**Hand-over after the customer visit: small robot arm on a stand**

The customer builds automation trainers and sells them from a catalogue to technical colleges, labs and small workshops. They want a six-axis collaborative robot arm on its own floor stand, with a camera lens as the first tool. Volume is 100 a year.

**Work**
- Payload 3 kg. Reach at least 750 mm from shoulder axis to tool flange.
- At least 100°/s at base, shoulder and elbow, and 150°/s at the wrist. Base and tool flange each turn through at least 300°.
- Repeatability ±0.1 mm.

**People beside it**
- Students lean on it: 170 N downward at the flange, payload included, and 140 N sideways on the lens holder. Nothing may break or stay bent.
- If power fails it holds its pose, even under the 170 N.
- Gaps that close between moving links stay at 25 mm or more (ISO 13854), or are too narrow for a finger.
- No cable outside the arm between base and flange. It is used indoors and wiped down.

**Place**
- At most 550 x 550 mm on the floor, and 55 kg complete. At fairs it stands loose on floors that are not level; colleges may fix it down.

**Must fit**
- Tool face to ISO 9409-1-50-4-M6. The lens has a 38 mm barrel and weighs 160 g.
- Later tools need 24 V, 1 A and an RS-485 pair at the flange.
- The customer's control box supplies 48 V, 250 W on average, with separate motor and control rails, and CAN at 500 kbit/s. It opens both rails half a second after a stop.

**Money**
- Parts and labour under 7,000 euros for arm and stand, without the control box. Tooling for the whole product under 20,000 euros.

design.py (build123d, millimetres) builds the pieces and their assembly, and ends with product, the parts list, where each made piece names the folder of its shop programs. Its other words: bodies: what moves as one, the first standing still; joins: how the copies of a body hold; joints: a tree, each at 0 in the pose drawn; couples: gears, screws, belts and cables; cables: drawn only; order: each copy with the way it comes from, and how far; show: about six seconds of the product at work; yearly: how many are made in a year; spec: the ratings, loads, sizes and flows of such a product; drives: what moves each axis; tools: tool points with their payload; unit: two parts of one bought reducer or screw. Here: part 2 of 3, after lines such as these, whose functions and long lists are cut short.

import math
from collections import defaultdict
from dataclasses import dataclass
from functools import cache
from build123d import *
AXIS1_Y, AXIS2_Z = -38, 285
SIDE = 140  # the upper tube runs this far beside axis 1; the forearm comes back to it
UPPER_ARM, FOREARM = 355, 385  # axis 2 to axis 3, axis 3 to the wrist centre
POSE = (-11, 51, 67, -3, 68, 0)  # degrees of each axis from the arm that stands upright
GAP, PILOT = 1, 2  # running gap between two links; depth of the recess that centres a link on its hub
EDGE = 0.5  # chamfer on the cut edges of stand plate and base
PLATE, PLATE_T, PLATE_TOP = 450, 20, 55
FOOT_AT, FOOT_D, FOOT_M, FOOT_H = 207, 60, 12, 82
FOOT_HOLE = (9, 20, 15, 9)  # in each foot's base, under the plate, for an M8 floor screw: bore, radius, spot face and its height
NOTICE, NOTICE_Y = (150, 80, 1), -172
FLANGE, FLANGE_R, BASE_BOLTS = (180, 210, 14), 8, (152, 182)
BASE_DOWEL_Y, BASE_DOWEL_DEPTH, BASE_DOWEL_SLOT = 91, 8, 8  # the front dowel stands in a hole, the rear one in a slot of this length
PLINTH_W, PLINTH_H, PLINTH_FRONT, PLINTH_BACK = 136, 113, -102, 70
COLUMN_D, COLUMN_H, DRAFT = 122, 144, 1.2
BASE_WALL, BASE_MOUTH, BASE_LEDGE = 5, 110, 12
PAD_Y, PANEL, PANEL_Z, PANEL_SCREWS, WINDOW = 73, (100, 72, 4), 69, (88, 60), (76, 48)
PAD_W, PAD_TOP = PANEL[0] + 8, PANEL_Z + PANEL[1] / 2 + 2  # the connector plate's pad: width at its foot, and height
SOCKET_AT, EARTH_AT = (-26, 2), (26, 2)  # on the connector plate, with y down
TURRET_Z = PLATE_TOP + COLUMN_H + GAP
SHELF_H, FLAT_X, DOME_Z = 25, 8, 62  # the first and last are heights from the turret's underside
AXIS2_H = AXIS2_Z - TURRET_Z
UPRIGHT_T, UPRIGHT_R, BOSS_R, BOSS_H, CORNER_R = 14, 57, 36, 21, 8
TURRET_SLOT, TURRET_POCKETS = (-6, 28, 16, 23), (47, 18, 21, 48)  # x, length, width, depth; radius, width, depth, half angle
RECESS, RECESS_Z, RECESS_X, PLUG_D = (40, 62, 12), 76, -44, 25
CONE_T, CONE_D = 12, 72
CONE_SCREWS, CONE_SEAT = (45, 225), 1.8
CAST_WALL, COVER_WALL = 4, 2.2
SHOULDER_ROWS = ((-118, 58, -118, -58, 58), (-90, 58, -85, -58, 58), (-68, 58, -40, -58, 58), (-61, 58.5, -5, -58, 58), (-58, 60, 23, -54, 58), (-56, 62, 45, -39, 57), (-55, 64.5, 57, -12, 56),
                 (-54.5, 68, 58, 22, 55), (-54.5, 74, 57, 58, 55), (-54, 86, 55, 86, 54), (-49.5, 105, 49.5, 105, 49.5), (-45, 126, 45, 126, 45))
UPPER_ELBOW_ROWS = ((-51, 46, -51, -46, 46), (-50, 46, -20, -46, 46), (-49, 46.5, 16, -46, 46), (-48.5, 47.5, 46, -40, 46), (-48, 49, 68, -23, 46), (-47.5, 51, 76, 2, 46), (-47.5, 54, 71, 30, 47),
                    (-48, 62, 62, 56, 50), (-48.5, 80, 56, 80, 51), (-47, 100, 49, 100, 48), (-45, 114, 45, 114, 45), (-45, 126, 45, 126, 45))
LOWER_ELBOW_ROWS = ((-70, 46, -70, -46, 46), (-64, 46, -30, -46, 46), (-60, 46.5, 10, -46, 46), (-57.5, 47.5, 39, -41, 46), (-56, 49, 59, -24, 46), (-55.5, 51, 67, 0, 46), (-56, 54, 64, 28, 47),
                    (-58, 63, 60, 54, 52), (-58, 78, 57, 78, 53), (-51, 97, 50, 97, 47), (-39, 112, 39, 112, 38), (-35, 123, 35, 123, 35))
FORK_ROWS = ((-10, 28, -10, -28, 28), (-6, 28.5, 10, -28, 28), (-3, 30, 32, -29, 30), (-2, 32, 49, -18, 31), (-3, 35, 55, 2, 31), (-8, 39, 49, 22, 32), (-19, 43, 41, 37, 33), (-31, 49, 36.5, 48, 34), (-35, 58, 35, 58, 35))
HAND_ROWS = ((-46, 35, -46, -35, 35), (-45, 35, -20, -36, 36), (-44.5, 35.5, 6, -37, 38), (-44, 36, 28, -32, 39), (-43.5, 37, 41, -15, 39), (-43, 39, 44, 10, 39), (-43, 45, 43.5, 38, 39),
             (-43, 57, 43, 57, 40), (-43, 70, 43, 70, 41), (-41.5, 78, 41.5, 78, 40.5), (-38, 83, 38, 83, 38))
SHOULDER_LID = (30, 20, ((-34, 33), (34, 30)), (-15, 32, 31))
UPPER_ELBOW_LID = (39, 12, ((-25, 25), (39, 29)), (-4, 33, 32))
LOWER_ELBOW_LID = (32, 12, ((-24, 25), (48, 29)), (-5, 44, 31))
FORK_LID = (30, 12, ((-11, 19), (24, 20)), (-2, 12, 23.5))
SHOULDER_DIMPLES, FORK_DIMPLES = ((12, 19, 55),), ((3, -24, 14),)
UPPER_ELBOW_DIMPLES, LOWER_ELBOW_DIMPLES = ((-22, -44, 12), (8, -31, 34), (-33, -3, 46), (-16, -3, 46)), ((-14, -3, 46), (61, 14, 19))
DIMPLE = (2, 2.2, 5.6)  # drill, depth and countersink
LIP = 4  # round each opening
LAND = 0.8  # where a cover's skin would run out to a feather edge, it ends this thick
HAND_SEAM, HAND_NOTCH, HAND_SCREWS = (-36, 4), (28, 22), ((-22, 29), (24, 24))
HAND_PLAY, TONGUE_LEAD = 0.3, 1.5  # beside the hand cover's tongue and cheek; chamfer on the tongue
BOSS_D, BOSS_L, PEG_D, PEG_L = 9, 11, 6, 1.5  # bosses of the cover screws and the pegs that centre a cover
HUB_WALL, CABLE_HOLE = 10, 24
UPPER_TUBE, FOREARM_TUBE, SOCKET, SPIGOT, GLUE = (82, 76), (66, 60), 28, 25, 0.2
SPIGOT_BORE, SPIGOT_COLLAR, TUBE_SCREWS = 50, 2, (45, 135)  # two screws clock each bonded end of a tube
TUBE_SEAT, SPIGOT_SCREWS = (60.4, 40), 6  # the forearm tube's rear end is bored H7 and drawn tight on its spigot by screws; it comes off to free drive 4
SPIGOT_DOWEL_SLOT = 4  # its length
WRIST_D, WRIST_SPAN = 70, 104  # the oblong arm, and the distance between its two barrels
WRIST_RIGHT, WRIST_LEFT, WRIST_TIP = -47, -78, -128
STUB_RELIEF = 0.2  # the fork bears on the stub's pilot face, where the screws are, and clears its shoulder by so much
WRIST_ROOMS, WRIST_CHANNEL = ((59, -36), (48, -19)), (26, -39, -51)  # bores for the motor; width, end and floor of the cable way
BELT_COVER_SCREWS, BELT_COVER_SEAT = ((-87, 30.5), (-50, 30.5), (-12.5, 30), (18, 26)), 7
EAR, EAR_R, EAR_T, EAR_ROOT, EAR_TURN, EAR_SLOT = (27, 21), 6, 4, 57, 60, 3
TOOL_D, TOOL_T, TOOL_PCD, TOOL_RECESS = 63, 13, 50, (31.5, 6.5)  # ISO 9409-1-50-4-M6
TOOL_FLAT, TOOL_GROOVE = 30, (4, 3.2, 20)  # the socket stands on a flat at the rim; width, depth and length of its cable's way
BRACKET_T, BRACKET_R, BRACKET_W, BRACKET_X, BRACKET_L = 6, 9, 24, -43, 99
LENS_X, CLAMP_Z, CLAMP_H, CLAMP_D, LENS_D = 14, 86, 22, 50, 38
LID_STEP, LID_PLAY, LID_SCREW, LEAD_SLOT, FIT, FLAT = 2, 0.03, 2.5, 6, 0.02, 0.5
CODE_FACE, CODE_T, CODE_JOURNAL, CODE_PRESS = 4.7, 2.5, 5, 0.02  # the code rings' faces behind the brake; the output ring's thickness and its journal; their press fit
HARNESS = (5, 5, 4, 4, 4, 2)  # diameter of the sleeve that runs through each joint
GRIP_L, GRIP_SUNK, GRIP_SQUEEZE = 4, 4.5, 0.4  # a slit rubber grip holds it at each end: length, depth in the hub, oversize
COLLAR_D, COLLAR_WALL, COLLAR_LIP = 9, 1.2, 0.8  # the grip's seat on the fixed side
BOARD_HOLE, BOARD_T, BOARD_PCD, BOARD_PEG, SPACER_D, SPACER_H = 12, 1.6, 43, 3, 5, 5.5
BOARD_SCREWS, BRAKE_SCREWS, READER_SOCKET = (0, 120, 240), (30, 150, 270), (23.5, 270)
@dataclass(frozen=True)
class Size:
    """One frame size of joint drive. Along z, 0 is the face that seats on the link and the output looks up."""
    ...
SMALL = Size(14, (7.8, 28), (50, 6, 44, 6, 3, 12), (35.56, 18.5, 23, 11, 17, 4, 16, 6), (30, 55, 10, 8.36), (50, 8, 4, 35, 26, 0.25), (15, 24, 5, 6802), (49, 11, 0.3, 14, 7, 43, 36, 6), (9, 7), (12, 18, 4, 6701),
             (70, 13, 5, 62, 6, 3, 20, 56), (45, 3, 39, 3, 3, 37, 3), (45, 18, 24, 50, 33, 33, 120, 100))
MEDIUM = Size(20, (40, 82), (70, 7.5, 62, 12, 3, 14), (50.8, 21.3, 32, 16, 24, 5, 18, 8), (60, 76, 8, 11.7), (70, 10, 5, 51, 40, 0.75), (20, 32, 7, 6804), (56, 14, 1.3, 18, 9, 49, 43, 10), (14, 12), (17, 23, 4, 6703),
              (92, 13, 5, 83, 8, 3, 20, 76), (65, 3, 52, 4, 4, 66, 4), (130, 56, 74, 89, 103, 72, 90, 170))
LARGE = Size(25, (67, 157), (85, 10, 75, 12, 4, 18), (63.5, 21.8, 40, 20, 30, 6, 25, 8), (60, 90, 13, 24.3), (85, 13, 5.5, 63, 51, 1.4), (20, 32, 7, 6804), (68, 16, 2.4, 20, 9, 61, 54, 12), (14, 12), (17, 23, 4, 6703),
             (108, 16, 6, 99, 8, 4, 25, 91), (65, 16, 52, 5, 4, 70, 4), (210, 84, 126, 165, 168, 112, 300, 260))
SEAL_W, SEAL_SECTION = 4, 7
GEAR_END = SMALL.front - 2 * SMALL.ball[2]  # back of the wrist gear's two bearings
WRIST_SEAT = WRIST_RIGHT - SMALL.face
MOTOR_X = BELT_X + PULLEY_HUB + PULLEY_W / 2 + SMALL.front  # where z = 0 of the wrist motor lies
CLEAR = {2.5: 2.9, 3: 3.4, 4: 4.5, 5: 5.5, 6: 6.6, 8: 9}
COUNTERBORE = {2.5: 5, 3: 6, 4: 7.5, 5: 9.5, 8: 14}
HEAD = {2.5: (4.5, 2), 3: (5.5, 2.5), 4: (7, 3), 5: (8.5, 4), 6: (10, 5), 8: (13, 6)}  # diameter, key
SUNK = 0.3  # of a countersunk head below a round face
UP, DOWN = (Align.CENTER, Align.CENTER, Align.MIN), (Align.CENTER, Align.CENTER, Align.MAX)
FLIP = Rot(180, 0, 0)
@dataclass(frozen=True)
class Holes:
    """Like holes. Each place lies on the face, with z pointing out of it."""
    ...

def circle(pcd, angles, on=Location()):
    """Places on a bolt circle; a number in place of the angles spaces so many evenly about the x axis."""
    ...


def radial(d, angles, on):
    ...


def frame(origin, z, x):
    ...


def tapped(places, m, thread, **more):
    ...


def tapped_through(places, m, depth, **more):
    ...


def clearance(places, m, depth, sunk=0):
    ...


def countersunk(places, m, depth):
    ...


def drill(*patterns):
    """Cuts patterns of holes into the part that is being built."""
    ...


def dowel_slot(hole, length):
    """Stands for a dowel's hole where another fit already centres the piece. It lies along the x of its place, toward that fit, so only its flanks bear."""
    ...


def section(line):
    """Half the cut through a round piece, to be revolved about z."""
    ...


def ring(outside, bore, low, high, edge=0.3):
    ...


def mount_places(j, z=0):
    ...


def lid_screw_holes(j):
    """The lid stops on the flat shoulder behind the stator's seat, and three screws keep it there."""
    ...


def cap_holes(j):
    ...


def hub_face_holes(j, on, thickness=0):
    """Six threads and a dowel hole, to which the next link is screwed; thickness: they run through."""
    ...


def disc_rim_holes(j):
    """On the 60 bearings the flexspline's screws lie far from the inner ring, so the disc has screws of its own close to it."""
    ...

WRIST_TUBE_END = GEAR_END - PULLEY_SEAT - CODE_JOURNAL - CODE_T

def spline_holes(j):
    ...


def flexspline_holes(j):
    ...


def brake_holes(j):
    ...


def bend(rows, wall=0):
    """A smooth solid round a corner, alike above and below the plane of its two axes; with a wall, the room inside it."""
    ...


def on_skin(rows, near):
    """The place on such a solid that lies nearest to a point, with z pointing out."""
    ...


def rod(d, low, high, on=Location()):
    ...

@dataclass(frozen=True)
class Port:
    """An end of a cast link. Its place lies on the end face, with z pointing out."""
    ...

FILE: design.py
def link_holes(j, hub, thick, sunk=0):
    """Six screws from the link's side into a hub, and the dowel that clocks it."""
    return [clearance(circle(j.hub[2], 6, hub * Pos(0, 0, thick)), j.hub[3], thick, sunk), Holes(circle(j.hub[2], (0,), hub * FLIP), j.hub[4] + FIT, 4.5, reamed=True)]


def bore_port(port):
    """Cuts a port's steps, each with its lead-in."""
    line, z = [(0, SPIGOT + 1)], 0
    for k, (d, depth) in enumerate(port.bores):
        line += [(d + 1, SPIGOT + 1)] * (k == 0) + ([(d + 1, -z), (d, -z - 0.5)] if port.kind != "spigot" else [(d, SPIGOT + 1)]) + [(d, -depth - (k == len(port.bores) - 1))]
        z = depth
    line = [p for p in line if port.kind != "spigot" or p[0] != SPIGOT_BORE + 1]
    revolve(section([*line, (0, line[-1][1])]).moved(port.at), Axis(port.at), mode=Mode.SUBTRACT)


@dataclass(frozen=True)
class Link:
    rows: tuple
    ports: tuple
    lid: Location  # the cover's joint face, with z pointing into the cover
    screws: tuple
    opening: tuple = ()
    dimples: tuple = ()

    @property
    def spots(self):
        return [self.lid * Pos(u, side * v, 0) for u, v in self.screws for side in (1, -1)]

    @property
    def lid_holes(self):
        return Holes(self.spots, 3, 9.5, thread=7.7, head=(PEG_D, PEG_L + 0.3))

    def dimple_holes(self, on_cover=False):
        places = [on_skin(self.rows, Vector(x, y, side * z)) for x, y, z in self.dimples for side in (1, -1)]
        return Holes([p for p in places if ((self.lid.inverse() * p).position.Z > 0) == on_cover], *DIMPLE[:2], cone=DIMPLE[2])

    def beyond(self, stock=0):
        """All that lies on the cover's side."""
        if self.rows is not HAND_ROWS:
            return Solid.make_box(300, 300, 100, Plane(self.lid * Pos(-150, -150, stock)))
        wide, low = HAND_NOTCH[0] - 2 * stock, HAND_NOTCH[1] - stock  # the key reaches the two lowest hub screws through the notch
        return Solid.make_box(120, 80, 120, Plane((HAND_SEAM[0] + stock, HAND_SEAM[1] - stock - 80, -60))).fuse(Solid.make_box(40, low + 10, wide, Plane((20, -10, -wide / 2)))).clean()


def link(rows, first, second, lid, turns=(0, 0), dimples=()):
    """first, second: kind, size and sinking of the two ports; turns clock their hole patterns."""
    ends = frame((rows[0][0], 0, 0), (-1, 0, 0), (0, 1, 0)), frame((0, rows[-1][1], 0), (0, 1, 0), (1, 0, 0))
    ports = tuple(Port(p[0], at * Rot(0, 0, turn), *p[1:]) for p, at, turn in zip((first, second), ends, turns))
    if lid is None:
        return Link(rows, ports, frame((0, HAND_SEAM[1], 0), (0, -1, 0), (1, 0, 0)), HAND_SCREWS)
    sin, cos = math.sin(math.radians(lid[1])), math.cos(math.radians(lid[1]))
    return Link(rows, ports, frame((lid[0], 0, 0), (cos, -sin, 0), (sin, cos, 0)), *lid[2:], dimples)


SHOULDER = link(SHOULDER_ROWS, ("seat", LARGE, LARGE.face), ("socket", None, 0, 96), SHOULDER_LID, (-60, 0), SHOULDER_DIMPLES)
UPPER_ELBOW = link(UPPER_ELBOW_ROWS, ("seat", MEDIUM), ("socket", None, 0, 90.5), UPPER_ELBOW_LID, (60, 180), UPPER_ELBOW_DIMPLES)
LOWER_ELBOW = link(LOWER_ELBOW_ROWS, ("hub", MEDIUM), ("seat", SMALL), LOWER_ELBOW_LID, (0, 240), LOWER_ELBOW_DIMPLES)
FORK = link(FORK_ROWS, ("hub", SMALL), ("spigot",), FORK_LID, dimples=FORK_DIMPLES)
HAND = link(HAND_ROWS, ("hub", SMALL), ("seat", SMALL, SMALL.face), None, (0, 240))


def doorway(link, high):
    """The opening under a cover, from behind its lip."""
    with BuildPart(mode=Mode.PRIVATE) as way:
        with BuildSketch(Plane(link.lid).offset(-LIP - 1)):
            with Locations((sum(link.opening[:2]) / 2, 0)):
                SlotCenterToCenter(link.opening[1] - link.opening[0], 2 * link.opening[2])
        extrude(amount=LIP + 1 + high)
    return way.part


def hollow(link, high=10):
    """The room in a casting, between the thick ends and round the cover's lip and bosses."""
    with BuildPart(mode=Mode.PRIVATE) as room:
        add(bend(link.rows, CAST_WALL))
        if link.opening:
            add(link.beyond(-LIP), mode=Mode.SUBTRACT)
            add(doorway(link, high))
        for port, row in zip(link.ports, (link.rows[0], link.rows[-1])):
            add(rod(2 * row[4] + (2 if port is link.ports[0] else 30), -port.depth, 5, port.at), mode=Mode.SUBTRACT)
        add([rod(BOSS_D + 1, -BOSS_L, 2.5, spot) for spot in link.spots], mode=Mode.SUBTRACT)
    return room.part


def make_casting(link):
    with BuildPart() as casting:
        add(bend(link.rows))
        add(link.beyond(), mode=Mode.SUBTRACT)
        add(hollow(link), mode=Mode.SUBTRACT)
        for port in link.ports:
            if port.kind == "spigot":
                revolve(section([(0, -1), (FOREARM_TUBE[1] - GLUE, -1), (FOREARM_TUBE[1] - GLUE, SPIGOT, 0.5), (0, SPIGOT)]).moved(port.at), Axis(port.at))
            bore_port(port)
            drill(*port.holes)
        drill(link.lid_holes, *[link.dimple_holes()] * bool(link.dimples))
    return casting.part


def cover_screws(spots, seat=3.5):
    return [spot * Pos(0, 0, seat) for spot in spots]


def hand_cover_side():
    """The hand's cover seats on the seam alone. Its cheek and its tongue have play, and the tongue leads into the notch."""
    half, tip = HAND_NOTCH[0] / 2 - HAND_PLAY, HAND_NOTCH[1] - HAND_PLAY
    with BuildPart(mode=Mode.PRIVATE) as side:
        with Locations((HAND_SEAM[0] + HAND_PLAY, HAND_SEAM[1], 0)):
            Box(120, 80, 120, align=(Align.MIN, Align.MAX, Align.CENTER))
        with BuildSketch(Plane.YZ.offset(20)) as tongue:
            Rectangle(tip, 2 * half, align=(Align.MIN, Align.CENTER))
            chamfer(tongue.vertices().group_by(Axis.X)[-1], TONGUE_LEAD)
        extrude(amount=40)
    return side.part


def recess_mouth(link, spot):
    """An upright oval on a screw's axis. Cut outward, it takes the feather edge off a recess that leaves the skin at a slant."""
    def skin_above(place):
        return max(bend(link.rows).find_intersection_points(Axis(place)), key=lambda hit: hit[0].dot(up))

    up, r = spot.z_axis.direction, COUNTERBORE[3] / 2
    centre, normal = skin_above(spot)
    out = (normal - up * normal.dot(up)).normalized()
    low, _ = skin_above(Pos(out * (r + 0.1 + LAND)) * spot)
    with BuildSketch(Plane(centre, x_dir=up, z_dir=out)) as mouth:
        Ellipse((centre - low).dot(up), r)
    return mouth.sketch


def make_cover(link):
    dimples = link.dimple_holes(on_cover=True)
    with BuildPart(mode=Mode.PRIVATE) as room:
        add(bend(link.rows, COVER_WALL))
        add([rod(BOSS_D, -1, 60, spot) for spot in link.spots] + [rod(BOSS_D, -CAST_WALL, 1, place) for place in dimples.places], mode=Mode.SUBTRACT)
    with BuildPart() as cover:
        add(bend(link.rows))
        add(hand_cover_side() if link is HAND else link.beyond(), mode=Mode.INTERSECT)
        if link in (SHOULDER, UPPER_ELBOW, LOWER_ELBOW):  # their skin meets the joint face at a shallow angle, so the rim gets an upright land
            extrude((bend(link.rows) & link.beyond(LAND)).faces().filter_by(GeomType.PLANE)[0], 60, both=True, mode=Mode.INTERSECT)
        add(room.part, mode=Mode.SUBTRACT)
        with Locations(*link.spots):
            Cylinder(PEG_D / 2 - 0.2, PEG_L, align=DOWN)
            Cylinder(CLEAR[3] / 2, 10, mode=Mode.SUBTRACT)
        with Locations(*cover_screws(link.spots)):
            Cylinder(COUNTERBORE[3] / 2 + 0.1, 60, align=UP, mode=Mode.SUBTRACT)
        if link is HAND:
            for spot in link.spots:
                extrude(recess_mouth(link, spot), BOSS_D, mode=Mode.SUBTRACT)
        if dimples.places:
            drill(dimples)
    return cover.part


def make_shoulder_cone():
    """It hides the flange screws of drive 2, and is screwed to that drive's cap."""
    with BuildPart() as cone:
        revolve(section([(LARGE.hub[0] + 3, 0), (2 * SHOULDER_ROWS[0][4], 0), (2 * SHOULDER_ROWS[0][4], 1.2), (CONE_D, CONE_T), (LARGE.hub[0] + 3, CONE_T)]), Axis.Z)
        drill(clearance(circle(LARGE.flange[3], CONE_SCREWS, Pos(0, 0, CONE_T)), 3, CONE_T, CONE_T - CONE_SEAT))
    return cone.part


# ================================================================ tubes
UPPER_TUBE_L = UPPER_ARM - SHOULDER_ROWS[-1][1] - UPPER_ELBOW_ROWS[-1][1] + 2 * SOCKET
SPIGOT_Y = LOWER_ELBOW_ROWS[-1][1] + SMALL.out  # face of hub 4
FOREARM_TUBE_L = FOREARM - WRIST_SPAN - FORK_ROWS[-1][1] - (SPIGOT_Y - PILOT + SPIGOT_COLLAR)


def tube_line(sizes, length):
    return [(sizes[0], 0, 0.4), (sizes[0], length, 0.4), (sizes[1], length, 0.4), (sizes[1], 0, 0.4)]


def forearm_tube_line():
    seat, deep = TUBE_SEAT
    return [*tube_line(FOREARM_TUBE, FOREARM_TUBE_L)[:3], (FOREARM_TUBE[1], deep + 1), (seat, deep + 1), (seat, 0, 0.4)]


def upper_tube_holes():
    return tapped_through([p for z in (SOCKET / 2, UPPER_TUBE_L - SOCKET / 2) for p in radial(UPPER_TUBE[0], TUBE_SCREWS, Pos(0, 0, z))], 3, 3)


def forearm_tube_holes():
    ends = (SPIGOT_SCREWS, TUBE_SEAT[1] / 2), (TUBE_SCREWS, FOREARM_TUBE_L - SPIGOT / 2)
    return countersunk([p for angles, z in ends for p in radial(FOREARM_TUBE[0], angles, Pos(0, 0, z))], 3, 3)


def make_upper_tube():
    with BuildPart() as tube:
        revolve(section(tube_line(UPPER_TUBE, UPPER_TUBE_L)), Axis.Z)
        drill(upper_tube_holes())
    return tube.part


def make_forearm_tube():
    with BuildPart() as tube:
        revolve(section(forearm_tube_line()), Axis.Z)
        drill(forearm_tube_holes())
    return tube.part


def spigot_line():
    collar, d, floor = SPIGOT_COLLAR - PILOT, TUBE_SEAT[0] - FIT, HUB_WALL - PILOT - 1
    top = collar + TUBE_SEAT[1]
    return [(FOREARM_TUBE[0], -PILOT, 0.3), (FOREARM_TUBE[0], collar), (d, collar), (d, top, 0.8), (SPIGOT_BORE, top, 0.5), (SPIGOT_BORE, floor),
            (CABLE_HOLE, floor, 0.5), (CABLE_HOLE, 0), (SMALL.hub[0], 0), (SMALL.hub[0], -PILOT, 0.4)]


def spigot_holes():
    return [*link_holes(SMALL, Location(), HUB_WALL - PILOT - 1), tapped_through(radial(TUBE_SEAT[0] - FIT, SPIGOT_SCREWS, Pos(0, 0, SPIGOT_COLLAR - PILOT + TUBE_SEAT[1] / 2)), 3, (TUBE_SEAT[0] - SPIGOT_BORE) / 2)]


def make_forearm_spigot():
    hub_screws, dowel, rim = spigot_holes()
    with BuildPart() as spigot:
        revolve(section(spigot_line()), Axis.Z)
        drill(hub_screws, rim)
        extrude(dowel_slot(dowel, SPIGOT_DOWEL_SLOT), -dowel.depth, mode=Mode.SUBTRACT)
    return spigot.part


# ================================================================ wrist arm: x along axis 5, y along the forearm, the wrist centre at the origin
WRIST_GEAR = frame((WRIST_SEAT, 0, 0), (1, 0, 0), (0, 1, 0))
WRIST_MOTOR = frame((MOTOR_X, -WRIST_SPAN, 0), (-1, 0, 0), (0, 1, 0)) * Rot(0, 0, -EAR_TURN)
WRIST_FACE = frame((WRIST_LEFT, 0, 0), (-1, 0, 0), (0, 1, 0))
STUB_X, STUB_ROOT = FORK_ROWS[0][0], WRIST_D - 0.4
STUB_SHOULDER = STUB_X - STUB_RELIEF
STUB_HUB = frame((STUB_X + PILOT, -WRIST_SPAN, 0), (1, 0, 0), (0, -1, 0))
STEP_R, STEP_Y = SMALL.flange[0] / 2 + 0.4, -12  # the gear's flange lies in this step


def belt_cover_spots():
    return [WRIST_FACE * Pos(y, side * z, 0) for y, z in BELT_COVER_SCREWS for side in (1, -1)]


def ear_spots():
    return [WRIST_FACE * Pos(EAR[0] - WRIST_SPAN, side * EAR[1], 0) for side in (1, -1)]


def wrist_holes():
    right = [tapped([WRIST_GEAR * p for p in mount_places(SMALL)], 3, 6.5), *hub_face_holes(SMALL, STUB_HUB, STUB_X + PILOT - WRIST_ROOMS[1][1])]
    return right, [tapped(belt_cover_spots(), 2.5, 6), tapped(ear_spots(), 4, 9)]


def wrist_outline():
    with BuildSketch() as outline:
        with Locations((-WRIST_SPAN / 2, 0)):
            SlotCenterToCenter(WRIST_SPAN, WRIST_D)
    return outline.sketch


def wrist_channel():
    with BuildSketch() as channel:
        with Locations((WRIST_CHANNEL[1], 0)):
            RectangleRounded(WRIST_SPAN / 2, WRIST_CHANNEL[0], 9, align=(Align.MAX, Align.CENTER))
    return channel.sketch


def make_wrist_arm():
    rear = frame((0, -WRIST_SPAN, 0), (1, 0, 0), (0, 1, 0))
    with BuildPart() as arm:
        with BuildSketch(Plane.YZ.offset(WRIST_LEFT)):
            add(wrist_outline())
        extrude(amount=WRIST_RIGHT - WRIST_LEFT)
        stub = [(0, WRIST_RIGHT), (STUB_ROOT, WRIST_RIGHT), (2 * FORK_ROWS[0][4], STUB_SHOULDER), (SMALL.hub[0] - FIT, STUB_SHOULDER), (SMALL.hub[0] - FIT, STUB_X + PILOT, 0.4), (0, STUB_X + PILOT)]
        revolve(section(stub).moved(rear), Axis(rear))
        with BuildSketch(Plane.YZ.offset(WRIST_SEAT)):
            Circle(STEP_R)
            with Locations((STEP_Y, 0)):
                Rectangle(WRIST_D, 2 * WRIST_D, align=(Align.MIN, Align.CENTER))
        extrude(amount=SMALL.face, mode=Mode.SUBTRACT)
        revolve(section([(0, 0), (SMALL.flange[7] + 1, 0), (SMALL.flange[7], -0.5), (SMALL.flange[7], WRIST_LEFT - WRIST_SEAT), (0, WRIST_LEFT - WRIST_SEAT)]).moved(WRIST_GEAR), Axis(WRIST_GEAR), mode=Mode.SUBTRACT)
        for d, floor in (*WRIST_ROOMS, (CABLE_HOLE, 0)):  # rooms of the motor, its board and its plugs
            add(rod(d, WRIST_LEFT, floor, rear), mode=Mode.SUBTRACT)
        with BuildSketch(Plane.YZ.offset(WRIST_LEFT)):
            add(wrist_channel())
        extrude(amount=WRIST_CHANNEL[2] - WRIST_LEFT, mode=Mode.SUBTRACT)
        drill(*wrist_holes()[0], *wrist_holes()[1])
    return arm.part


def oblong_dome(radius, height):
    """Two half domes and the vault between them, on the wrist arm's left face."""
    with BuildPart(mode=Mode.PRIVATE) as dome:
        with BuildSketch(Plane.YZ) as vault:
            Ellipse(radius, height)
            Rectangle(3 * radius, 2 * height, align=(Align.CENTER, Align.MAX), mode=Mode.SUBTRACT)
        extrude(amount=-WRIST_SPAN)
        for x, side in ((0, 1), (-WRIST_SPAN, -1)):
            with BuildSketch(Plane.YZ.offset(x)):
                Ellipse(radius, height)
                Rectangle(2 * radius, 2 * height, align=(Align.MAX if side > 0 else Align.MIN, Align.MIN), mode=Mode.INTERSECT)
            revolve(axis=Axis((x, 0, 0), (0, 0, 1)), revolution_arc=180)
    return dome.part


def make_belt_cover():
    """Stands on its rim, with x along the forearm."""
    spots, bore, high = [WRIST_FACE.inverse() * spot for spot in belt_cover_spots()], COUNTERBORE[2.5], WRIST_LEFT - WRIST_TIP
    with BuildPart(mode=Mode.PRIVATE) as room:
        add(oblong_dome(WRIST_D / 2 - 2, high - 2))
        add([rod(7.6, 0, 50, spot) for spot in spots], mode=Mode.SUBTRACT)
    with BuildPart() as cover:
        add(oblong_dome(WRIST_D / 2, high))
        add(room.part, mode=Mode.SUBTRACT)
        with Locations(*spots):
            Cylinder(CLEAR[2.5] / 2, 40, mode=Mode.SUBTRACT)
        with Locations(*cover_screws(spots, BELT_COVER_SEAT)):
            Cylinder(bore / 2, high, align=UP, mode=Mode.SUBTRACT)
        for spot in spots:  # each recess opens to the side where its wall would run thinner than 0.8
            out = Vector(max(spot.position.X, 0), spot.position.Y)
            low = max(BELT_COVER_SEAT, high * math.sqrt(1 - ((2 * out.length + bore + 1.6) / WRIST_D) ** 2))
            with Locations(frame(spot.position + Vector(0, 0, low), (0, 0, 1), out)):
                Box(2 * bore, bore, high, align=(Align.MIN, Align.CENTER, Align.MIN), mode=Mode.SUBTRACT)
    return cover.part


# ================================================================ base: z = 0 is its underside
BASE_SEAT = frame((0, AXIS1_Y, COLUMN_H - MEDIUM.face), (0, 0, 1), (0, 1, 0)) * Rot(0, 0, 60)
BASE_PANEL = frame((0, PAD_Y, PANEL_Z), (0, 1, 0), (1, 0, 0))
BASE_DOWELS = [frame(at, (0, 0, -1), -at) for at in (Vector(BASE_BOLTS[0] / 4, BASE_DOWEL_Y) * side for side in (1, -1))]  # each x points at the other


def plinth_outline(wall=0):
    r = PLINTH_W / 2 - wall
    centre, back = PLINTH_FRONT + PLINTH_W / 2, PLINTH_BACK - wall
    with BuildSketch() as outline:
        with BuildLine():
            FilletPolyline((r, centre), (r, back), (-r, back), (-r, centre), radius=12 - wall)
            ThreePointArc((-r, centre), (0, centre - r), (r, centre))
        make_face()
    return outline.sketch


def base_body(stock=0):
    """The outside, before any hollow; stock stands on the faces that are milled."""
    slope = math.tan(math.radians(DRAFT))
    with BuildPart(mode=Mode.PRIVATE) as body:
        with BuildSketch(Plane.XY.offset(-stock)):
            RectangleRounded(FLANGE[0] + 2 * stock, FLANGE[1] + 2 * stock, FLANGE_R + stock)
        extrude(amount=FLANGE[2] + stock, taper=DRAFT if stock else 0)
        extrude(Pos(0, 0, FLANGE[2]) * plinth_outline(), PLINTH_H - FLANGE[2], dir=(0, 0, 1), taper=DRAFT)
        fillet(body.faces().filter_by(Plane.XY).sort_by(Axis.Z)[1].inner_wires()[0].edges(), 2.5)
        fillet(body.edges().group_by(Axis.Z)[-1], 3)
        with Locations((0, AXIS1_Y, PLINTH_H - 8)):
            Cone(COLUMN_D / 2 + slope * (COLUMN_H - PLINTH_H + 8), COLUMN_D / 2 - slope * stock, COLUMN_H - PLINTH_H + 8 + stock, align=UP)
        with BuildSketch(Plane.XY.offset(FLANGE[2])):  # pad for the connector plate
            with Locations((0, PLINTH_BACK - 6)):
                Rectangle(PAD_W, PAD_Y - PLINTH_BACK + 10.5, align=(Align.CENTER, Align.MIN))
        extrude(amount=PAD_TOP - FLANGE[2], taper=DRAFT)
        if not stock:
            with Locations((0, PAD_Y, FLANGE[2])):
                Box(PLINTH_W, 10, PLINTH_H, align=(Align.CENTER, Align.MIN, Align.MIN), mode=Mode.SUBTRACT)
    return body.part


def base_room(below=0):
    ledge = COLUMN_H - MEDIUM.face - BASE_LEDGE
    with BuildPart(mode=Mode.PRIVATE) as room:
        extrude(Pos(0, 0, -below) * plinth_outline(BASE_WALL - (FLANGE[2] + below) * math.tan(math.radians(DRAFT))), PLINTH_H - BASE_WALL + below, dir=(0, 0, 1), taper=DRAFT)
        fillet(room.edges().group_by(Axis.Z)[-1], 3)
        with Locations((0, AXIS1_Y, PLINTH_H - 20)):
            Cylinder(COLUMN_D / 2 - BASE_WALL - 1, ledge - PLINTH_H + 20, align=UP)
    return room.part


def base_holes():
    """From above, from below, and in the pad."""
    bolts = [Pos(x * BASE_BOLTS[0] / 2, y * BASE_BOLTS[1] / 2, FLANGE[2]) for x in (1, -1) for y in (1, -1)]
    dowels = [Holes([place], 6 + FIT, BASE_DOWEL_DEPTH, reamed=True) for place in BASE_DOWELS]
    panel = [BASE_PANEL * Pos(x * PANEL_SCREWS[0] / 2, y * PANEL_SCREWS[1] / 2, 0) for x in (1, -1) for y in (1, -1)]
    return [clearance(bolts, 8, FLANGE[2], 6), tapped([BASE_SEAT * p for p in mount_places(MEDIUM)], 3, 6.5)], dowels, [tapped_through(panel, 3, 11)]


def make_base():
    above, (rear_dowel, front_dowel), pad = base_holes()
    with BuildPart() as base:
        add(base_body())
        add(base_room(), mode=Mode.SUBTRACT)
        bore = MEDIUM.flange[7]
        revolve(section([(0, MEDIUM.face), (BASE_MOUTH, MEDIUM.face), (BASE_MOUTH, 0), (bore + 1, 0), (bore, -0.5), (bore, -BASE_LEDGE - 1), (0, -BASE_LEDGE - 1)]).moved(BASE_SEAT), Axis(BASE_SEAT), mode=Mode.SUBTRACT)
        with BuildSketch(Plane(BASE_PANEL)):
            RectangleRounded(*WINDOW, 8)
        extrude(amount=-14, mode=Mode.SUBTRACT)
        drill(*above, front_dowel, *pad)
        extrude(dowel_slot(rear_dowel, BASE_DOWEL_SLOT), -rear_dowel.depth, mode=Mode.SUBTRACT)
        foot, flange, column = (base.faces().filter_by(Plane.XY).filter_by_position(Axis.Z, z - 0.1, z + 0.1).sort_by(SortBy.AREA)[-1] for z in (0, FLANGE[2], COLUMN_H))
        bolt_seats = [wire.edge() for wire in flange.inner_wires() if len(wire.edges()) == 1]
        chamfer([*foot.outer_wire().edges(), *flange.outer_wire().edges(), *bolt_seats, *column.edges()], EDGE)
    return base.part


def panel_holes():
    top = Pos(0, 0, PANEL[2])
    return [clearance([top * BASE_PANEL.inverse() * p for p in base_holes()[2][0].places], 3, PANEL[2]), tapped_through([top * Pos(*SOCKET_AT)], 20, PANEL[2], pitch=1),
            Holes([top * Pos(*EARTH_AT)], 4, PANEL[2], True)]


def make_connector_plate():
    with BuildPart() as plate:
        with BuildSketch():
            RectangleRounded(*PANEL[:2], 4)
        extrude(amount=PANEL[2])
        drill(*panel_holes())
    return plate.part


def make_base_socket():
    with BuildPart() as socket:
        revolve(section([(0, -16), (16, -16), (16, -7), (20, -7), (20, 0), (23, 0), (23, 20, 0.5), (17, 20), (17, 8), (0, 8)]), Axis.Z)
        with BuildSketch():
            RegularPolygon(13.5, 6, major_radius=False)
        extrude(amount=4)
    return socket.part


def make_earth_stud():
    with BuildPart() as stud:
        revolve(section([(0, 0), (4, 0), (4, 10, 0.45), (0, 10)]), Axis.Z)
    return stud.part


def make_earth_washer():
    with BuildPart() as washer:
        revolve(ring(9, 4.3, 0, 0.8, 0.05), Axis.Z)
    return washer.part


def make_ring_terminal():
    """Its lead leaves along +x."""
    with BuildPart() as terminal:
        with BuildSketch():
            Circle(4.25)
            Rectangle(9, 3.4, align=(Align.MIN, Align.CENTER))
            Circle(2.15, mode=Mode.SUBTRACT)
        extrude(amount=0.8)
        with BuildSketch(Plane.YZ.offset(7.8)):
            with Locations((0, 2)):
                Circle(2.45)
        extrude(amount=10.5)
    return terminal.part


def make_base_plug():
    with BuildPart() as plug:
        revolve(section([(23, 10), (28, 10, 1), (28, 32, 1), (25, 32), (25, 58), (21, 62), (21, 72, 1), (0, 72), (0, 20), (23, 20)]), Axis.Z)
    return plug.part


# ================================================================ turret: z = 0 is its underside
TURRET_HUB1 = frame((0, 0, PILOT), (0, 0, 1), (0, 1, 0))
TURRET_HUB2 = frame((FLAT_X - PILOT, 0, AXIS2_H), (-1, 0, 0), (0, 0, -1))
TURRET_COVER_SPOTS = [frame((FLAT_X - UPRIGHT_T, y, RECESS_Z - RECESS[1] / 2 + 6), (-1, 0, 0), (0, 1, 0)) for y in (10, -10)]


def turret_plan(edge=FLAT_X):
    """The bracket seen from below: the shelf, which begins at edge, the foot of the upright and the boss over hub 1."""
    with BuildSketch() as plan:
        Circle(COLUMN_D / 2)
        with Locations((edge, 0)):
            Rectangle(2 * COLUMN_D, 2 * COLUMN_D, align=(Align.MIN, Align.CENTER), mode=Mode.INTERSECT)
        with Locations((FLAT_X, 0)):
            Rectangle(UPRIGHT_T, 2 * UPRIGHT_R, align=(Align.MAX, Align.CENTER))
        Circle(BOSS_R)
        fillet([v for v in plan.vertices() if abs(v.X - FLAT_X + UPRIGHT_T) < 0.01 and abs(v.Y) < BOSS_R], CORNER_R)
    return plan.sketch


def upright_outline():
    with BuildSketch() as outline:
        Rectangle(2 * UPRIGHT_R, DOME_Z, align=(Align.CENTER, Align.MIN))
        with Locations((0, DOME_Z)):
            Circle(UPRIGHT_R)
    return outline.sketch


def turret_slot():
    """The cable's way up from hub 1."""
    with BuildSketch() as slot:
        with Locations((TURRET_SLOT[0], 0)):
            SlotOverall(*TURRET_SLOT[1:3])
    return slot.sketch


def turret_pocket():
    with BuildSketch() as pocket:
        SlotArc(Edge.make_circle(TURRET_POCKETS[0], start_angle=-TURRET_POCKETS[3], end_angle=TURRET_POCKETS[3]), TURRET_POCKETS[1])
    return pocket.sketch


def turret_holes():
    """From above, from below, from the left, from the right."""
    shelf = link_holes(MEDIUM, TURRET_HUB1, SHELF_H - PILOT, SHELF_H - BOSS_H)
    upright = link_holes(LARGE, TURRET_HUB2, UPRIGHT_T - PILOT)
    return [shelf[0]], [shelf[1]], [upright[0], tapped(TURRET_COVER_SPOTS, 3, 8)], [upright[1]]


def make_turret_bracket():
    with BuildPart() as bracket:
        extrude(turret_plan(), SHELF_H)
        with Locations((FLAT_X - UPRIGHT_T, 0, BOSS_H)):
            Box(COLUMN_D, COLUMN_D, SHELF_H, align=(Align.MAX, Align.CENTER, Align.MIN), mode=Mode.SUBTRACT)
        with BuildSketch(Plane.YZ.offset(FLAT_X)):
            add(upright_outline())
        extrude(amount=-UPRIGHT_T)
        for hub, j in ((TURRET_HUB1, MEDIUM), (TURRET_HUB2, LARGE)):
            revolve(section([(0, 0), (j.hub[0], 0), (j.hub[0], 0.4 - PILOT), (j.hub[0] + 0.8, -PILOT), (0, -PILOT)]).moved(hub), Axis(hub), mode=Mode.SUBTRACT)
        add(rod(CABLE_HOLE, 0, UPRIGHT_T, TURRET_HUB2), mode=Mode.SUBTRACT)
        extrude(turret_slot(), TURRET_SLOT[3], dir=(0, 0, 1), mode=Mode.SUBTRACT)
        extrude(turret_pocket(), TURRET_POCKETS[2], dir=(0, 0, 1), mode=Mode.SUBTRACT)
        drill(*(h for side in turret_holes() for h in side))
    return bracket.part


def make_turret_cover():
    side = Plane.YZ.offset(RECESS_X)

    def dome(r):
        arc = Edge.make_three_point_arc((r, 0, DOME_Z), (r * math.sqrt(0.5), 0, DOME_Z + r * math.sqrt(0.5)), (0, 0, DOME_Z + r))
        return Face(Wire([*Wire.make_polygon([(0, 0, DOME_Z + r), (0, 0, 0), (r, 0, 0), (r, 0, DOME_Z)], close=False).edges(), arc]))

    with BuildPart(mode=Mode.PRIVATE) as room:
        revolve(dome(COLUMN_D / 2 - COVER_WALL), Axis.Z)
        with BuildSketch(side.offset(COVER_WALL)):
            with Locations((0, RECESS_Z)):
                RectangleRounded(RECESS[0] + 2 * COVER_WALL, RECESS[1] + 2 * COVER_WALL, RECESS[2] + COVER_WALL)
        extrude(amount=-30, mode=Mode.SUBTRACT)
        add([rod(BOSS_D + 1, 0, 45, spot) for spot in TURRET_COVER_SPOTS], mode=Mode.SUBTRACT)
    with BuildPart() as cover:
        revolve(dome(COLUMN_D / 2), Axis.Z)
        add(room.part, mode=Mode.SUBTRACT)
        split(bisect_by=Plane.YZ.offset(FLAT_X - 0.2), keep=Keep.BOTTOM)
        with BuildSketch(side):
            with Locations((0, RECESS_Z)):
                RectangleRounded(*RECESS)
        extrude(amount=-30, mode=Mode.SUBTRACT)
        add(rod(PLUG_D, -4, 1, TURRET_PLUG), mode=Mode.SUBTRACT)  # the cable is fed into joint 2 here
        with Locations(*TURRET_COVER_SPOTS):
            Cylinder(CLEAR[3] / 2, 10, mode=Mode.SUBTRACT)
        with Locations(*cover_screws(TURRET_COVER_SPOTS)):
            Cylinder(COUNTERBORE[3] / 2 + 0.1, 45, align=UP, mode=Mode.SUBTRACT)
    return cover.part


TURRET_PLUG = frame((RECESS_X, 0, RECESS_Z + 2), (-1, 0, 0), (0, 1, 0))


def make_hole_plug():
    with BuildPart() as plug:
        revolve(section([(0, 1.5), (PLUG_D + 5, 1.2), (PLUG_D + 5, 0), (PLUG_D - 0.3, 0), (PLUG_D - 0.3, -COVER_WALL - 0.1), (PLUG_D + 0.9, -COVER_WALL - 0.1),
                         (PLUG_D - 1.1, -9.5), (PLUG_D - 2.6, -9.5), (PLUG_D - 2.6, 0), (0, 0)]), Axis.Z)
        with Locations(*circle(PLUG_D, 6, Pos(0, 0, -0.8))):  # slots between the fingers
            Box(6, 2.3, 9, align=DOWN, mode=Mode.SUBTRACT)
    return plug.part

# ================================================================ stand
def plate_holes():
    top = Pos(0, 0, PLATE_T)
    feet = [top * Pos(x * FOOT_AT, y * FOOT_AT, 0) for x in (1, -1) for y in (1, -1)]
    bolts = base_holes()[0][0].places
    on_top = lambda places: [top * Pos(p.position.X, p.position.Y, 0) for p in places]
    return [Holes(feet, FOOT_M + 1, PLATE_T, True), tapped_through(on_top(bolts), 8, PLATE_T), Holes(on_top(BASE_DOWELS), 6 - FIT / 2, 11, reamed=True)]


def plate_outline():
    with BuildSketch() as outline:
        RectangleRounded(PLATE, PLATE, 2)
    return outline.sketch


def make_stand_plate():
    feet, bolts, dowels = plate_holes()
    with BuildPart() as plate:
        extrude(plate_outline(), PLATE_T)
        drill(bolts)
        chamfer(plate.edges().filter_by(Plane.XY), EDGE)
        drill(feet, dowels)
    return plate.part


def make_notice():
    with BuildPart() as notice:
        with BuildSketch():
            RectangleRounded(*NOTICE[:2], 2)
        extrude(amount=NOTICE[2])
    return notice.part


def make_levelling_foot():
    """Its stem is fast in its base. The hole lies toward -x, which is turned under the plate."""
    bore, r, face, high = FOOT_HOLE
    with BuildPart() as foot:
        revolve(section([(0, 0), (FOOT_D - 2, 0), (FOOT_D - 2, 3), (FOOT_D, 3), (FOOT_D, 8), (FOOT_D - 6, 11), (26, 15), (FOOT_M, 16), (FOOT_M, FOOT_H, 1.2), (0, FOOT_H)]), Axis.Z)
        with BuildSketch(Plane.XY.offset(14)):
            RegularPolygon(8.5, 6, major_radius=False)
        extrude(amount=8)
        drill(Holes([Pos(-r, 0, 16)], bore, 16, True, head=(face, 16 - high)))
    return foot.part


# ================================================================ tool: z = 0 is the face of hub 6, then of the flange
def tool_flange_line():
    top = TOOL_T - PILOT
    return [(TOOL_D, -PILOT, 0.3), (TOOL_D, top, 0.6), (TOOL_RECESS[0], top, 0.3), (TOOL_RECESS[0], top - TOOL_RECESS[1]), (0, top - TOOL_RECESS[1]), (0, 0), (SMALL.hub[0], 0), (SMALL.hub[0], -PILOT, 0.4)]


TOOL_PORT = frame((-TOOL_FLAT, 0, TOOL_T / 2 - PILOT), (-1, 0, 0), (0, 1, 0))


def tool_flange_holes():
    """From the tool's side, from the hub's side, and in the rim."""
    top = Pos(0, 0, TOOL_T - PILOT)
    screws, dowel = link_holes(SMALL, Location(), TOOL_T - PILOT, 3.5)
    return [screws, Holes(circle(TOOL_PCD, 4, top), 6, 10, thread=7.5), Holes(circle(TOOL_PCD, (0,), top), 6 + FIT, 7, reamed=True)], [dowel], [Holes([TOOL_PORT], 8, 11, thread=7, pitch=0.5)]


def make_tool_flange():
    with BuildPart() as flange:
        revolve(section(tool_flange_line()), Axis.Z)
        split(bisect_by=Plane(TOOL_PORT), keep=Keep.BOTTOM)
        with BuildSketch():
            SlotCenterPoint((1 - TOOL_GROOVE[2] / 2, 0), (-TOOL_GROOVE[2], 0), TOOL_GROOVE[0])
        extrude(amount=TOOL_GROOVE[1], mode=Mode.SUBTRACT)
        drill(*(h for side in tool_flange_holes() for h in side))
    return flange.part


def make_tool_socket():
    with BuildPart() as socket:
        revolve(section([(0, -8), (5, -8), (5, -6), (8, -6), (8, 0), (10, 0), (10, 9, 0.4), (7, 9), (7, 3), (5.4, 3), (5.4, 8.5), (0, 8.5)]), Axis.Z)
        with BuildSketch():
            RegularPolygon(5.5, 6, major_radius=False)
        extrude(amount=2.5)
    return socket.part


CLAMP_SCREWS_Z = (CLAMP_Z - 6, CLAMP_Z + 6)
BRACKET_DISC = TOOL_D


def bracket_holes():
    leg = [frame((BRACKET_X, 0, z), (-1, 0, 0), (0, 1, 0)) for z in CLAMP_SCREWS_Z]
    top = Pos(0, 0, BRACKET_T)
    return [clearance(circle(TOOL_PCD, 4, top), 6, BRACKET_T), clearance(leg, 4, BRACKET_T), Holes(circle(TOOL_PCD, (0,), top), 6 - FIT / 2, BRACKET_T, True, reamed=True)]


def bracket_foot():
    """A disc that ends where the bend begins."""
    with BuildSketch() as foot:
        Circle(BRACKET_DISC / 2)
        with Locations((BRACKET_X + BRACKET_R + BRACKET_T + 0.5, 0)):
            Rectangle(BRACKET_DISC, BRACKET_DISC, align=(Align.MAX, Align.CENTER), mode=Mode.SUBTRACT)
    return foot.sketch


def make_lens_bracket():
    outer = BRACKET_R + BRACKET_T
    with BuildPart() as bracket:
        with BuildSketch(Plane.XZ):
            with Locations((BRACKET_X, 0)):
                RectangleRounded(400, 400, outer, align=Align.MIN)
                with Locations((BRACKET_T, BRACKET_T)):
                    RectangleRounded(400, 400, BRACKET_R, align=Align.MIN, mode=Mode.SUBTRACT)
                Rectangle(-BRACKET_X, BRACKET_L, align=Align.MIN, mode=Mode.INTERSECT)
        extrude(amount=BRACKET_W / 2, both=True)
        extrude(bracket_foot(), BRACKET_T, dir=(0, 0, 1))
        drill(*bracket_holes())
    return bracket.part


CLAMP_BACK, CLAMP_LUG, CLAMP_SLIT = BRACKET_X + BRACKET_T - LENS_X, (-32, 16), 2  # the lug: its end along y with the sign reversed, and its width


def clamp_plan():
    with BuildSketch() as plan:
        Circle(CLAMP_D / 2)
        Rectangle(-CLAMP_BACK, BRACKET_W - 6, align=(Align.MAX, Align.CENTER))
        Rectangle(CLAMP_LUG[1], -CLAMP_LUG[0], align=(Align.CENTER, Align.MIN))
        fillet([v for v in plan.vertices() if abs(math.hypot(v.X, v.Y) - CLAMP_D / 2) < 0.01 and (v.X < 0 or v.Y > 0)], 4.5)
    return plan.sketch


def clamp_holes():
    back = [frame((CLAMP_BACK, 0, z - CLAMP_Z), (-1, 0, 0), (0, 1, 0)) for z in CLAMP_SCREWS_Z]
    lug = frame((CLAMP_LUG[1] / 2, -CLAMP_LUG[0] - 4, 0), (1, 0, 0), (0, 1, 0))
    jaw = (CLAMP_LUG[1] - CLAMP_SLIT) / 2
    return [tapped(back, 4, 9.5), clearance([lug], 3, jaw), tapped_through([lug * Pos(0, 0, -jaw - CLAMP_SLIT)], 3, jaw)]


def make_lens_clamp():
    with BuildPart() as clamp:
        extrude(clamp_plan(), CLAMP_H / 2, both=True)
        Cylinder(LENS_D / 2 + FIT, CLAMP_H, mode=Mode.SUBTRACT)
        Box(CLAMP_SLIT, CLAMP_D, CLAMP_H, align=(Align.CENTER, Align.MIN, Align.CENTER), mode=Mode.SUBTRACT)
        drill(*clamp_holes())
    return clamp.part


def make_lens():
    """z = 0 is the middle of the seat that the clamp grips; it looks along +z."""
    top = -CLAMP_H / 2
    ribs = [p for z in (-12, -8, -4) for p in ((LENS_D + 3, top + z - 2), (LENS_D + 3, top + z), (LENS_D, top + z), (LENS_D, top + z + 2))]
    with BuildPart() as lens:
        revolve(section([(0, -37), (32, -37, 1), (32, top - 14), *ribs, (LENS_D + 3, top - 2), (LENS_D + 3, top), (LENS_D, top), (LENS_D, 12),
                         (30, 14), (30, 32), (36, 33), (36, 45, 1), (31, 45), (29, 41), (0, 42)]), Axis.Z)
    return lens.part


# ================================================================ standard parts
def make_screw(standard, m, length):
    head, key = HEAD[m]
    top = {"ISO4762": [(m, 0), (head, 0), (head, m, 0.1 * m), (0, m)],
           "ISO10642": [(m, -0.62 * m), (2.24 * m, 0), (0, 0)],
           "ISO7380": [(m, 0), (1.75 * m, 0), (1.75 * m, 0.1 * m), (1.35 * m, 0.38 * m), (0.75 * m, 0.55 * m), (0, 0.55 * m)]}[standard]
    with BuildPart() as screw:
        revolve(section([(0, -length), (m, -length, 0.1 * m), *top]), Axis.Z)
        with BuildSketch(Plane.XY.offset(top[-1][1])):
            RegularPolygon((key if standard == "ISO4762" else 0.63 * m) / 2, 6, major_radius=False)
        extrude(amount=-(0.55 if standard == "ISO4762" else 0.35) * m, mode=Mode.SUBTRACT)
    return screw.part


def make_nut(m, flats, high):
    with BuildPart() as nut:
        with BuildSketch():
            RegularPolygon(flats / 2, 6, major_radius=False)
        extrude(amount=high)
        revolve(section([(m, 0), (flats, 0), (1.16 * flats, 0.046 * flats), (1.16 * flats, high - 0.046 * flats), (flats, high), (m, high)]), Axis.Z, mode=Mode.INTERSECT)
    return nut.part


def make_dowel(d, length):
    with BuildPart() as dowel:
        revolve(section([(0, 0), (d, 0, 0.1 * d), (d, length, 0.1 * d), (0, length)]), Axis.Z)
    return dowel.part


# ================================================================ where the links stand
TURRET = Pos(0, AXIS1_Y, 0) * Rot(0, 0, POSE[0])
UPPER = TURRET * Pos(0, 0, AXIS2_Z) * Rot(90 + POSE[1], 0, 0)  # y runs along each link
ELBOW = UPPER * Pos(0, UPPER_ARM, 0) * Rot(POSE[2], 0, 0)
FORE = ELBOW * Rot(0, POSE[3], 0)
WRIST = FORE * Pos(0, FOREARM, 0)
AT_HAND = WRIST * Rot(POSE[4], 0, 0)
AT_FLANGE = AT_HAND * frame((0, HAND_ROWS[-1][1] + SMALL.hub[1], 0), (0, 1, 0), (1, 0, 0)) * Rot(0, 0, POSE[5])
AT_TOOL = AT_FLANGE * Pos(0, 0, TOOL_T - PILOT)
AT_LENS = AT_TOOL * Pos(LENS_X, 0, CLAMP_Z)
AT_BASE, AT_TURRET = Pos(0, 0, PLATE_TOP), TURRET * Pos(0, 0, TURRET_Z)
AT_SHOULDER, AT_UPPER_ELBOW = UPPER * Pos(SIDE, 0, 0), UPPER * Pos(SIDE, UPPER_ARM, 0) * FLIP
AT_LOWER_ELBOW, AT_FORK = ELBOW * Rot(0, 180, 0), WRIST * Pos(0, -WRIST_SPAN, 0) * FLIP
AT_SPIGOT = FORE * frame((0, SPIGOT_Y, 0), (0, 1, 0), (-1, 0, 0))
AT_SOCKET = AT_BASE * BASE_PANEL * Pos(*SOCKET_AT, PANEL[2])
AT_EARTH = AT_BASE * BASE_PANEL * Pos(*EARTH_AT) * Rot(0, 180, 0)  # on the plate's inner face, with x toward the socket
AT_TOOL_SOCKET = AT_FLANGE * TOOL_PORT


@dataclass(frozen=True)
class Drive:
    axis: int
    size: Size
    fixed: str  # the body that carries its housing
    seat: Location
    turned: str  # the body that is screwed to its hub
    hub: Location
    motor_at: Location = None  # if the motor doesn't stand behind the gear

    motor = property(lambda d: d.motor_at or d.seat)
    output = property(lambda d: d.hub * Pos(0, 0, -d.size.out))
    rotor = property(lambda d: f"rotor {d.axis}")
    board = property(lambda d: d.rear(d.size.board))
    brake = property(lambda d: f"{d.size.brake[0]}" + " light" * (d.axis == 1))
    harness = property(lambda d: HARNESS[d.axis - 1])

    def rear(self, z):
        """A place on the motor's axis, looking away from the gear."""
        return self.motor * Pos(0, 0, z) * FLIP


DRIVES = (Drive(1, MEDIUM, "base", AT_BASE * BASE_SEAT, "turret", AT_TURRET * TURRET_HUB1),
          Drive(2, LARGE, "upper arm", AT_SHOULDER * SHOULDER.ports[0].seat, "turret", AT_TURRET * TURRET_HUB2),
          Drive(3, MEDIUM, "upper arm", AT_UPPER_ELBOW * UPPER_ELBOW.ports[0].seat, "elbow", AT_LOWER_ELBOW * LOWER_ELBOW.ports[0].hub),
          Drive(4, SMALL, "elbow", AT_LOWER_ELBOW * LOWER_ELBOW.ports[1].seat, "forearm", AT_SPIGOT),
          Drive(5, SMALL, "forearm", WRIST * WRIST_GEAR, "hand", AT_HAND * HAND.ports[0].hub, WRIST * WRIST_MOTOR),
          Drive(6, SMALL, "hand", AT_HAND * HAND.ports[1].seat, "flange", AT_FLANGE))
J1, J2, J3, J4, J5, J6 = DRIVES

# ================================================================ copies, in the order in which they go together
PLACES, BODIES, JOINS, SCREWS, UNITS = defaultdict(list), defaultdict(list), [], {}, defaultdict(dict)
SCREW_NAMES = {"ISO4762": "Screw", "ISO10642": "Countersunk screw", "ISO7380": "Button screw"}


def xyz(v):
    return [round(c, 4) + 0 for c in v]


def outward(place, sign=1):
    return xyz(place.z_axis.direction * sign)


def put(name, body, place):
    """Lists one more copy of a piece on a body, and gives its name."""
    PLACES[name].append(place)
    BODIES[body].append(f"{name}-{len(PLACES[name])}")
    return BODIES[body][-1]


def step(copies, on, travel):
    """They come along the z of a place; a negative travel: from behind it."""
    return {"put": [copies] if isinstance(copies, str) else copies, "from": outward(on, math.copysign(1, travel)), "travel": abs(travel)}


def group(name, steps, on, travel):
    return [{"group": name, "steps": steps}, step(f"@{name}", on, travel)]


def join(kind, copy, *others):
    JOINS.extend([copy, other, kind] for other in others)


def screws(body, places, m, length, standard="ISO4762", travel=0):
    """Steps that put in screws; those that point the same way go in together."""
    name, ways = f"{SCREW_NAMES[standard]} M{m}x{length}", defaultdict(list)
    SCREWS[name] = f"{standard} M{m}x{length}"
    for place in places:
        ways[tuple(outward(place))].append(put(name, body, place))
    return [{"put": copies, "from": list(way), "travel": travel or length + 5} for way, copies in ways.items()]


def screwed(body, on, holes, length, standard="ISO4762", travel=0):
    """Screws in a pattern of clearance holes of the piece that stands at 'on'."""
    m = next(m for m, d in CLEAR.items() if d == holes.d)
    sunk = SUNK if holes.cone else holes.head[1] if holes.head else 0
    return screws(body, [on * p * Pos(0, 0, -sunk) for p in holes.places], m, length, "ISO10642" if holes.cone else standard, travel)


def dowelled(body, j, hub, into):
    dowel = put(f"Dowel {j.hub[4]}x8", body, hub * Pos(j.hub[2] / 2, 0, -5))
    join("press", dowel, into)
    return step(dowel, hub, 12)


def ball_bearing(d, body, shaft, place):
    """Gives its inner ring, which is pressed on the shaft, and its outer ring."""
    inner, outer = put(f"Bearing {d.size.ball[3]} inner ring", body, place), put(f"Bearing {d.size.ball[3]} outer ring", d.fixed, place)
    join("press", inner, shaft)
    return [inner, outer]


def grip_step(d, body, seat, bore, place):
    """A grip is put round the joint's harness, which has been threaded, and pushed into its seat."""
    grip = put(f"Cable grip {bore}x{d.harness}", body, place)
    join("press", grip, seat)
    return step(grip, place, 15)


def hub_grip_step(d):
    return grip_step(d, d.turned, UNITS[d.axis]["hub"], d.size.tube[0], d.hub * Pos(0, 0, -GRIP_SUNK - GRIP_L))


def collar_grip_step(d):
    return grip_step(d, d.fixed, UNITS[d.axis]["bracket"], COLLAR_D, d.board * Pos(0, 0, COLLAR_LIP - SPACER_H))


def output_steps(d, tube_name):
    """Hub, crossed roller bearing, flexspline and cable tube."""
    j, at, body = d.size, d.output, d.turned
    hub, race = put(f"Output hub {j.name}", body, at), Pos(0, 0, j.race)
    rings = [put(f"Output bearing {j.name} inner ring", body, at * race), put(f"Output bearing {j.name} outer ring", d.fixed, d.seat * race)]
    UNITS[d.axis].update(flexspline=put(f"Flexspline {j.name}", body, at), tube=put(tube_name, body, at))
    join("press", rings[0], hub)
    join("glue", UNITS[d.axis]["tube"], hub)
    v_ring = put(f"V-ring {j.tube[0]}", body, at * Pos(0, 0, j.cam_top))
    join("press", v_ring, UNITS[d.axis]["tube"])
    shim = put(f"Inner shim {j.crossed[0]}", body, at * Pos(0, 0, j.race_top))
    UNITS[d.axis]["hub"] = hub
    return [{"put": [hub]}, dowelled(body, j, d.hub, hub), step(shim, at, -30), step(rings, at, -30), step(put(f"Clamp disc {j.name}", body, at), at, -15),
            *(s for holes in disc_rim_holes(j) for s in screwed(body, at, holes, 10)),
            *(step(put(f"Friction ring {j.name}", body, at * Pos(0, 0, j.boss)), at, -15) for _ in disc_rim_holes(j)), step(UNITS[d.axis]["flexspline"], at, -15),
            *screwed(body, at, flexspline_holes(j), j.cup[6], travel=45), step(UNITS[d.axis]["tube"], at, -60), step(v_ring, at, -90)]


def gear_steps(d, shaft, body, tube_name):
    """From the front: wave generator, circular spline, output, and the cap with its seal."""
    j, at = d.size, d.seat
    UNITS[d.axis]["generator"] = put(f"Wave generator {j.name}", body, at)
    join("glue", UNITS[d.axis]["generator"], shaft)
    cap, seal = put(f"Bearing cap {j.name}", d.fixed, at), put(f"Lip seal {j.hub[0]}", d.fixed, at * Pos(0, 0, j.face - SEAL_W))
    join("press", seal, cap)
    shim = put(f"Outer shim {j.crossed[1]}", d.fixed, at * Pos(0, 0, j.race_top))
    return [step(UNITS[d.axis]["generator"], at, 60), step(put(f"Circular spline {j.name}", d.fixed, at), at, 60), *screwed(d.fixed, at, spline_holes(j), j.spline[5], travel=60),
            *group(f"output {d.axis}", output_steps(d, tube_name), at, 130), step(shim, at, 30), step(cap, at, 30), *screwed(d.fixed, at, cap_holes(j)[1], 2 * j.flange[5] + 2), step(seal, at, 30)]


def motor_steps(d, housing):
    """From the rear: stator, rotor on its bearings, wave washer and lid. Also gives the shaft."""
    j, at, core = d.size, d.motor, d.motor * Pos(0, 0, d.size.stack) * FLIP
    shaft, magnets = put(f"Rotor shaft {j.name}", d.rotor, at), put(f"Magnet rotor {j.motor[0]}", d.rotor, core)
    stator = [put(f"Stator stack {j.motor[0]}", d.fixed, core), put(f"Stator windings {j.motor[0]}", d.fixed, core)]
    front, rear = (ball_bearing(d, d.rotor, shaft, at * Pos(0, 0, z)) for z in (j.wall_back, j.lid - j.ball[2]))
    join("glue", magnets, shaft)
    join("glue", housing, stator[0], front[1])
    UNITS[d.axis]["motor"] = [stator[0], magnets]
    rotor = [{"put": [shaft]}, step(magnets, at, -60), step(front, at, 25), step(rear, at, -30)]
    return shaft, [step(stator, at, -45), *group(d.rotor, rotor, at, -70), step(put(f"Wave washer {j.ball[1]}", d.fixed, at * Pos(0, 0, j.lid_back + 1)), at, -25),
                   step(put(f"Motor lid {j.name}", d.fixed, at), at, -30), *screwed(d.fixed, at, lid_screw_holes(j), 8)]


def steady_step(d, body, seat, place):
    """The cable tube's bearing is pressed into its seat, which turns with the wave generator. place: the back of the output code ring's flange."""
    name, at = f"Bearing {d.size.steady[3]}", place * Pos(0, 0, -CODE_JOURNAL)
    rings = [put(f"{name} inner ring", d.turned, at), put(f"{name} outer ring", body, at)]
    join("press", rings[1], seat)
    return step(rings, place, 12)


def output_code_step(d, place):
    """The code ring is pressed onto the cable tube while the drive stands on its hub; it slides into the bearing."""
    code = put(f"Output code ring {d.size.tube[0]}", d.turned, place)
    join("press", code, UNITS[d.axis]["tube"])
    return step(code, place, 12)


def code_place(d):
    return d.rear(d.size.brake_back) * Pos(0, 0, CODE_FACE - CODE_T)


def brake_steps(d, shaft):
    """Behind the lid: brake, motor code ring and the cable tube's bearing. They go on before the gear, while the shaft's bare front end stands on the press's anvil, so no rotor bearing takes the force."""
    j, at = d.size, d.rear(d.size.lid_back)
    brake = [put(f"Brake body {d.brake}", d.fixed, at), put(f"Brake disc {d.brake}", d.rotor, at)]
    code = put(f"Motor code ring {j.seat_d}", d.rotor, d.rear(j.brake_back))
    join("press", code, shaft)
    steps = [step(put(f"Brake hub {d.brake}", d.rotor, at), at, 30), step(brake, at, 30), *screwed(d.fixed, at, brake_holes(j)[0], j.brake[3]), step(code, at, 15)]
    return steps + ([] if d.motor_at else [steady_step(d, d.rotor, code, code_place(d))])


def board_steps(d):
    """Behind the brake: reading board and servo board, on metal spacers, and the cable bracket between them. No harness runs through motor 5."""
    at, between = d.rear(d.size.brake_back), d.rear(d.size.brake_back - SPACER_H - BOARD_T)
    lower, upper = ([put("Board spacer", d.fixed, p) for p in circle(BOARD_PCD, BOARD_SCREWS, on)] for on in (at, between))
    reader = put("Motor reading board" if d.motor_at else "Reading board", d.fixed, at * Pos(0, 0, SPACER_H))
    UNITS[d.axis]["bracket"] = bracket = None if d.motor_at else put("Cable bracket", d.fixed, between)
    board = put("Wrist board" if d.size is SMALL else "Elbow board" if d is J3 else "Drive board", d.fixed, d.board)
    return [*(step(copies, at, 15) for copies in (lower, reader, bracket, upper, board) if copies), *screws(d.fixed, circle(BOARD_PCD, BOARD_SCREWS, d.board * Pos(0, 0, BOARD_T)), 2.5, 18)]


def mounted(d, steps):
    """The drive is built and tried aside, then pushed into its link and screwed down by its flange."""
    return [*group(f"drive {d.axis}", steps, d.seat, 160), *screwed(d.fixed, d.seat, cap_holes(d.size)[0], d.size.flange[6], travel=35)]


def drive_steps(d):
    """Its harness is threaded and gripped last. Drives 2 and 6 get theirs on the arm, from joint 1 and from the tool flange."""
    housing = put(f"Joint housing {d.size.name}", d.fixed, d.seat)
    shaft, motor = motor_steps(d, housing)
    steps = [{"put": [housing]}, *motor, *brake_steps(d, shaft), *gear_steps(d, shaft, d.rotor, f"Cable tube {d.size.name}"), output_code_step(d, code_place(d))]
    wired = [*board_steps(d), *([] if d in (J2, J6) else [collar_grip_step(d), hub_grip_step(d)])]
    if d is J3:  # the elbow's screw bosses don't let the board pass, so it goes on from the cover's side
        return [*mounted(d, steps), *wired]
    return mounted(d, [*steps, *wired])


def pulley(d, body, shaft, place):
    UNITS[d.axis][body] = put("Pulley", body, place)
    join("glue", UNITS[d.axis][body], shaft)
    return UNITS[d.axis][body]


def wrist_gear_steps(d=J5):
    """The gear of axis 5, in the front barrel. Its pulley takes the cable tube's bearing aside."""
    j, at, body = d.size, d.seat, "wrist gear"
    housing, shaft = put("Wrist gear housing", d.fixed, at), put("Wrist gear shaft", body, at)
    bearings = [ball_bearing(d, body, shaft, at * Pos(0, 0, GEAR_END + k * j.ball[2])) for k in (0, 1)]
    join("glue", housing, *(outer for _, outer in bearings))
    back, code = at * Pos(0, 0, GEAR_END) * FLIP, at * Pos(0, 0, WRIST_TUBE_END + CODE_T) * FLIP
    wheel = pulley(d, body, shaft, back)
    return mounted(d, [{"put": [housing]}, *group(body, [{"put": [shaft]}, step(bearings[1], at, -30), step(bearings[0], at, -30)], at, -45), *gear_steps(d, shaft, body, "Wrist cable tube"),
                       *group("gear pulley", [{"put": [wheel]}, steady_step(d, body, wheel, code)], back, 20), output_code_step(d, code)])


AT_POSTS = J5.seat * Pos(0, 0, SMALL.wall_back) * FLIP
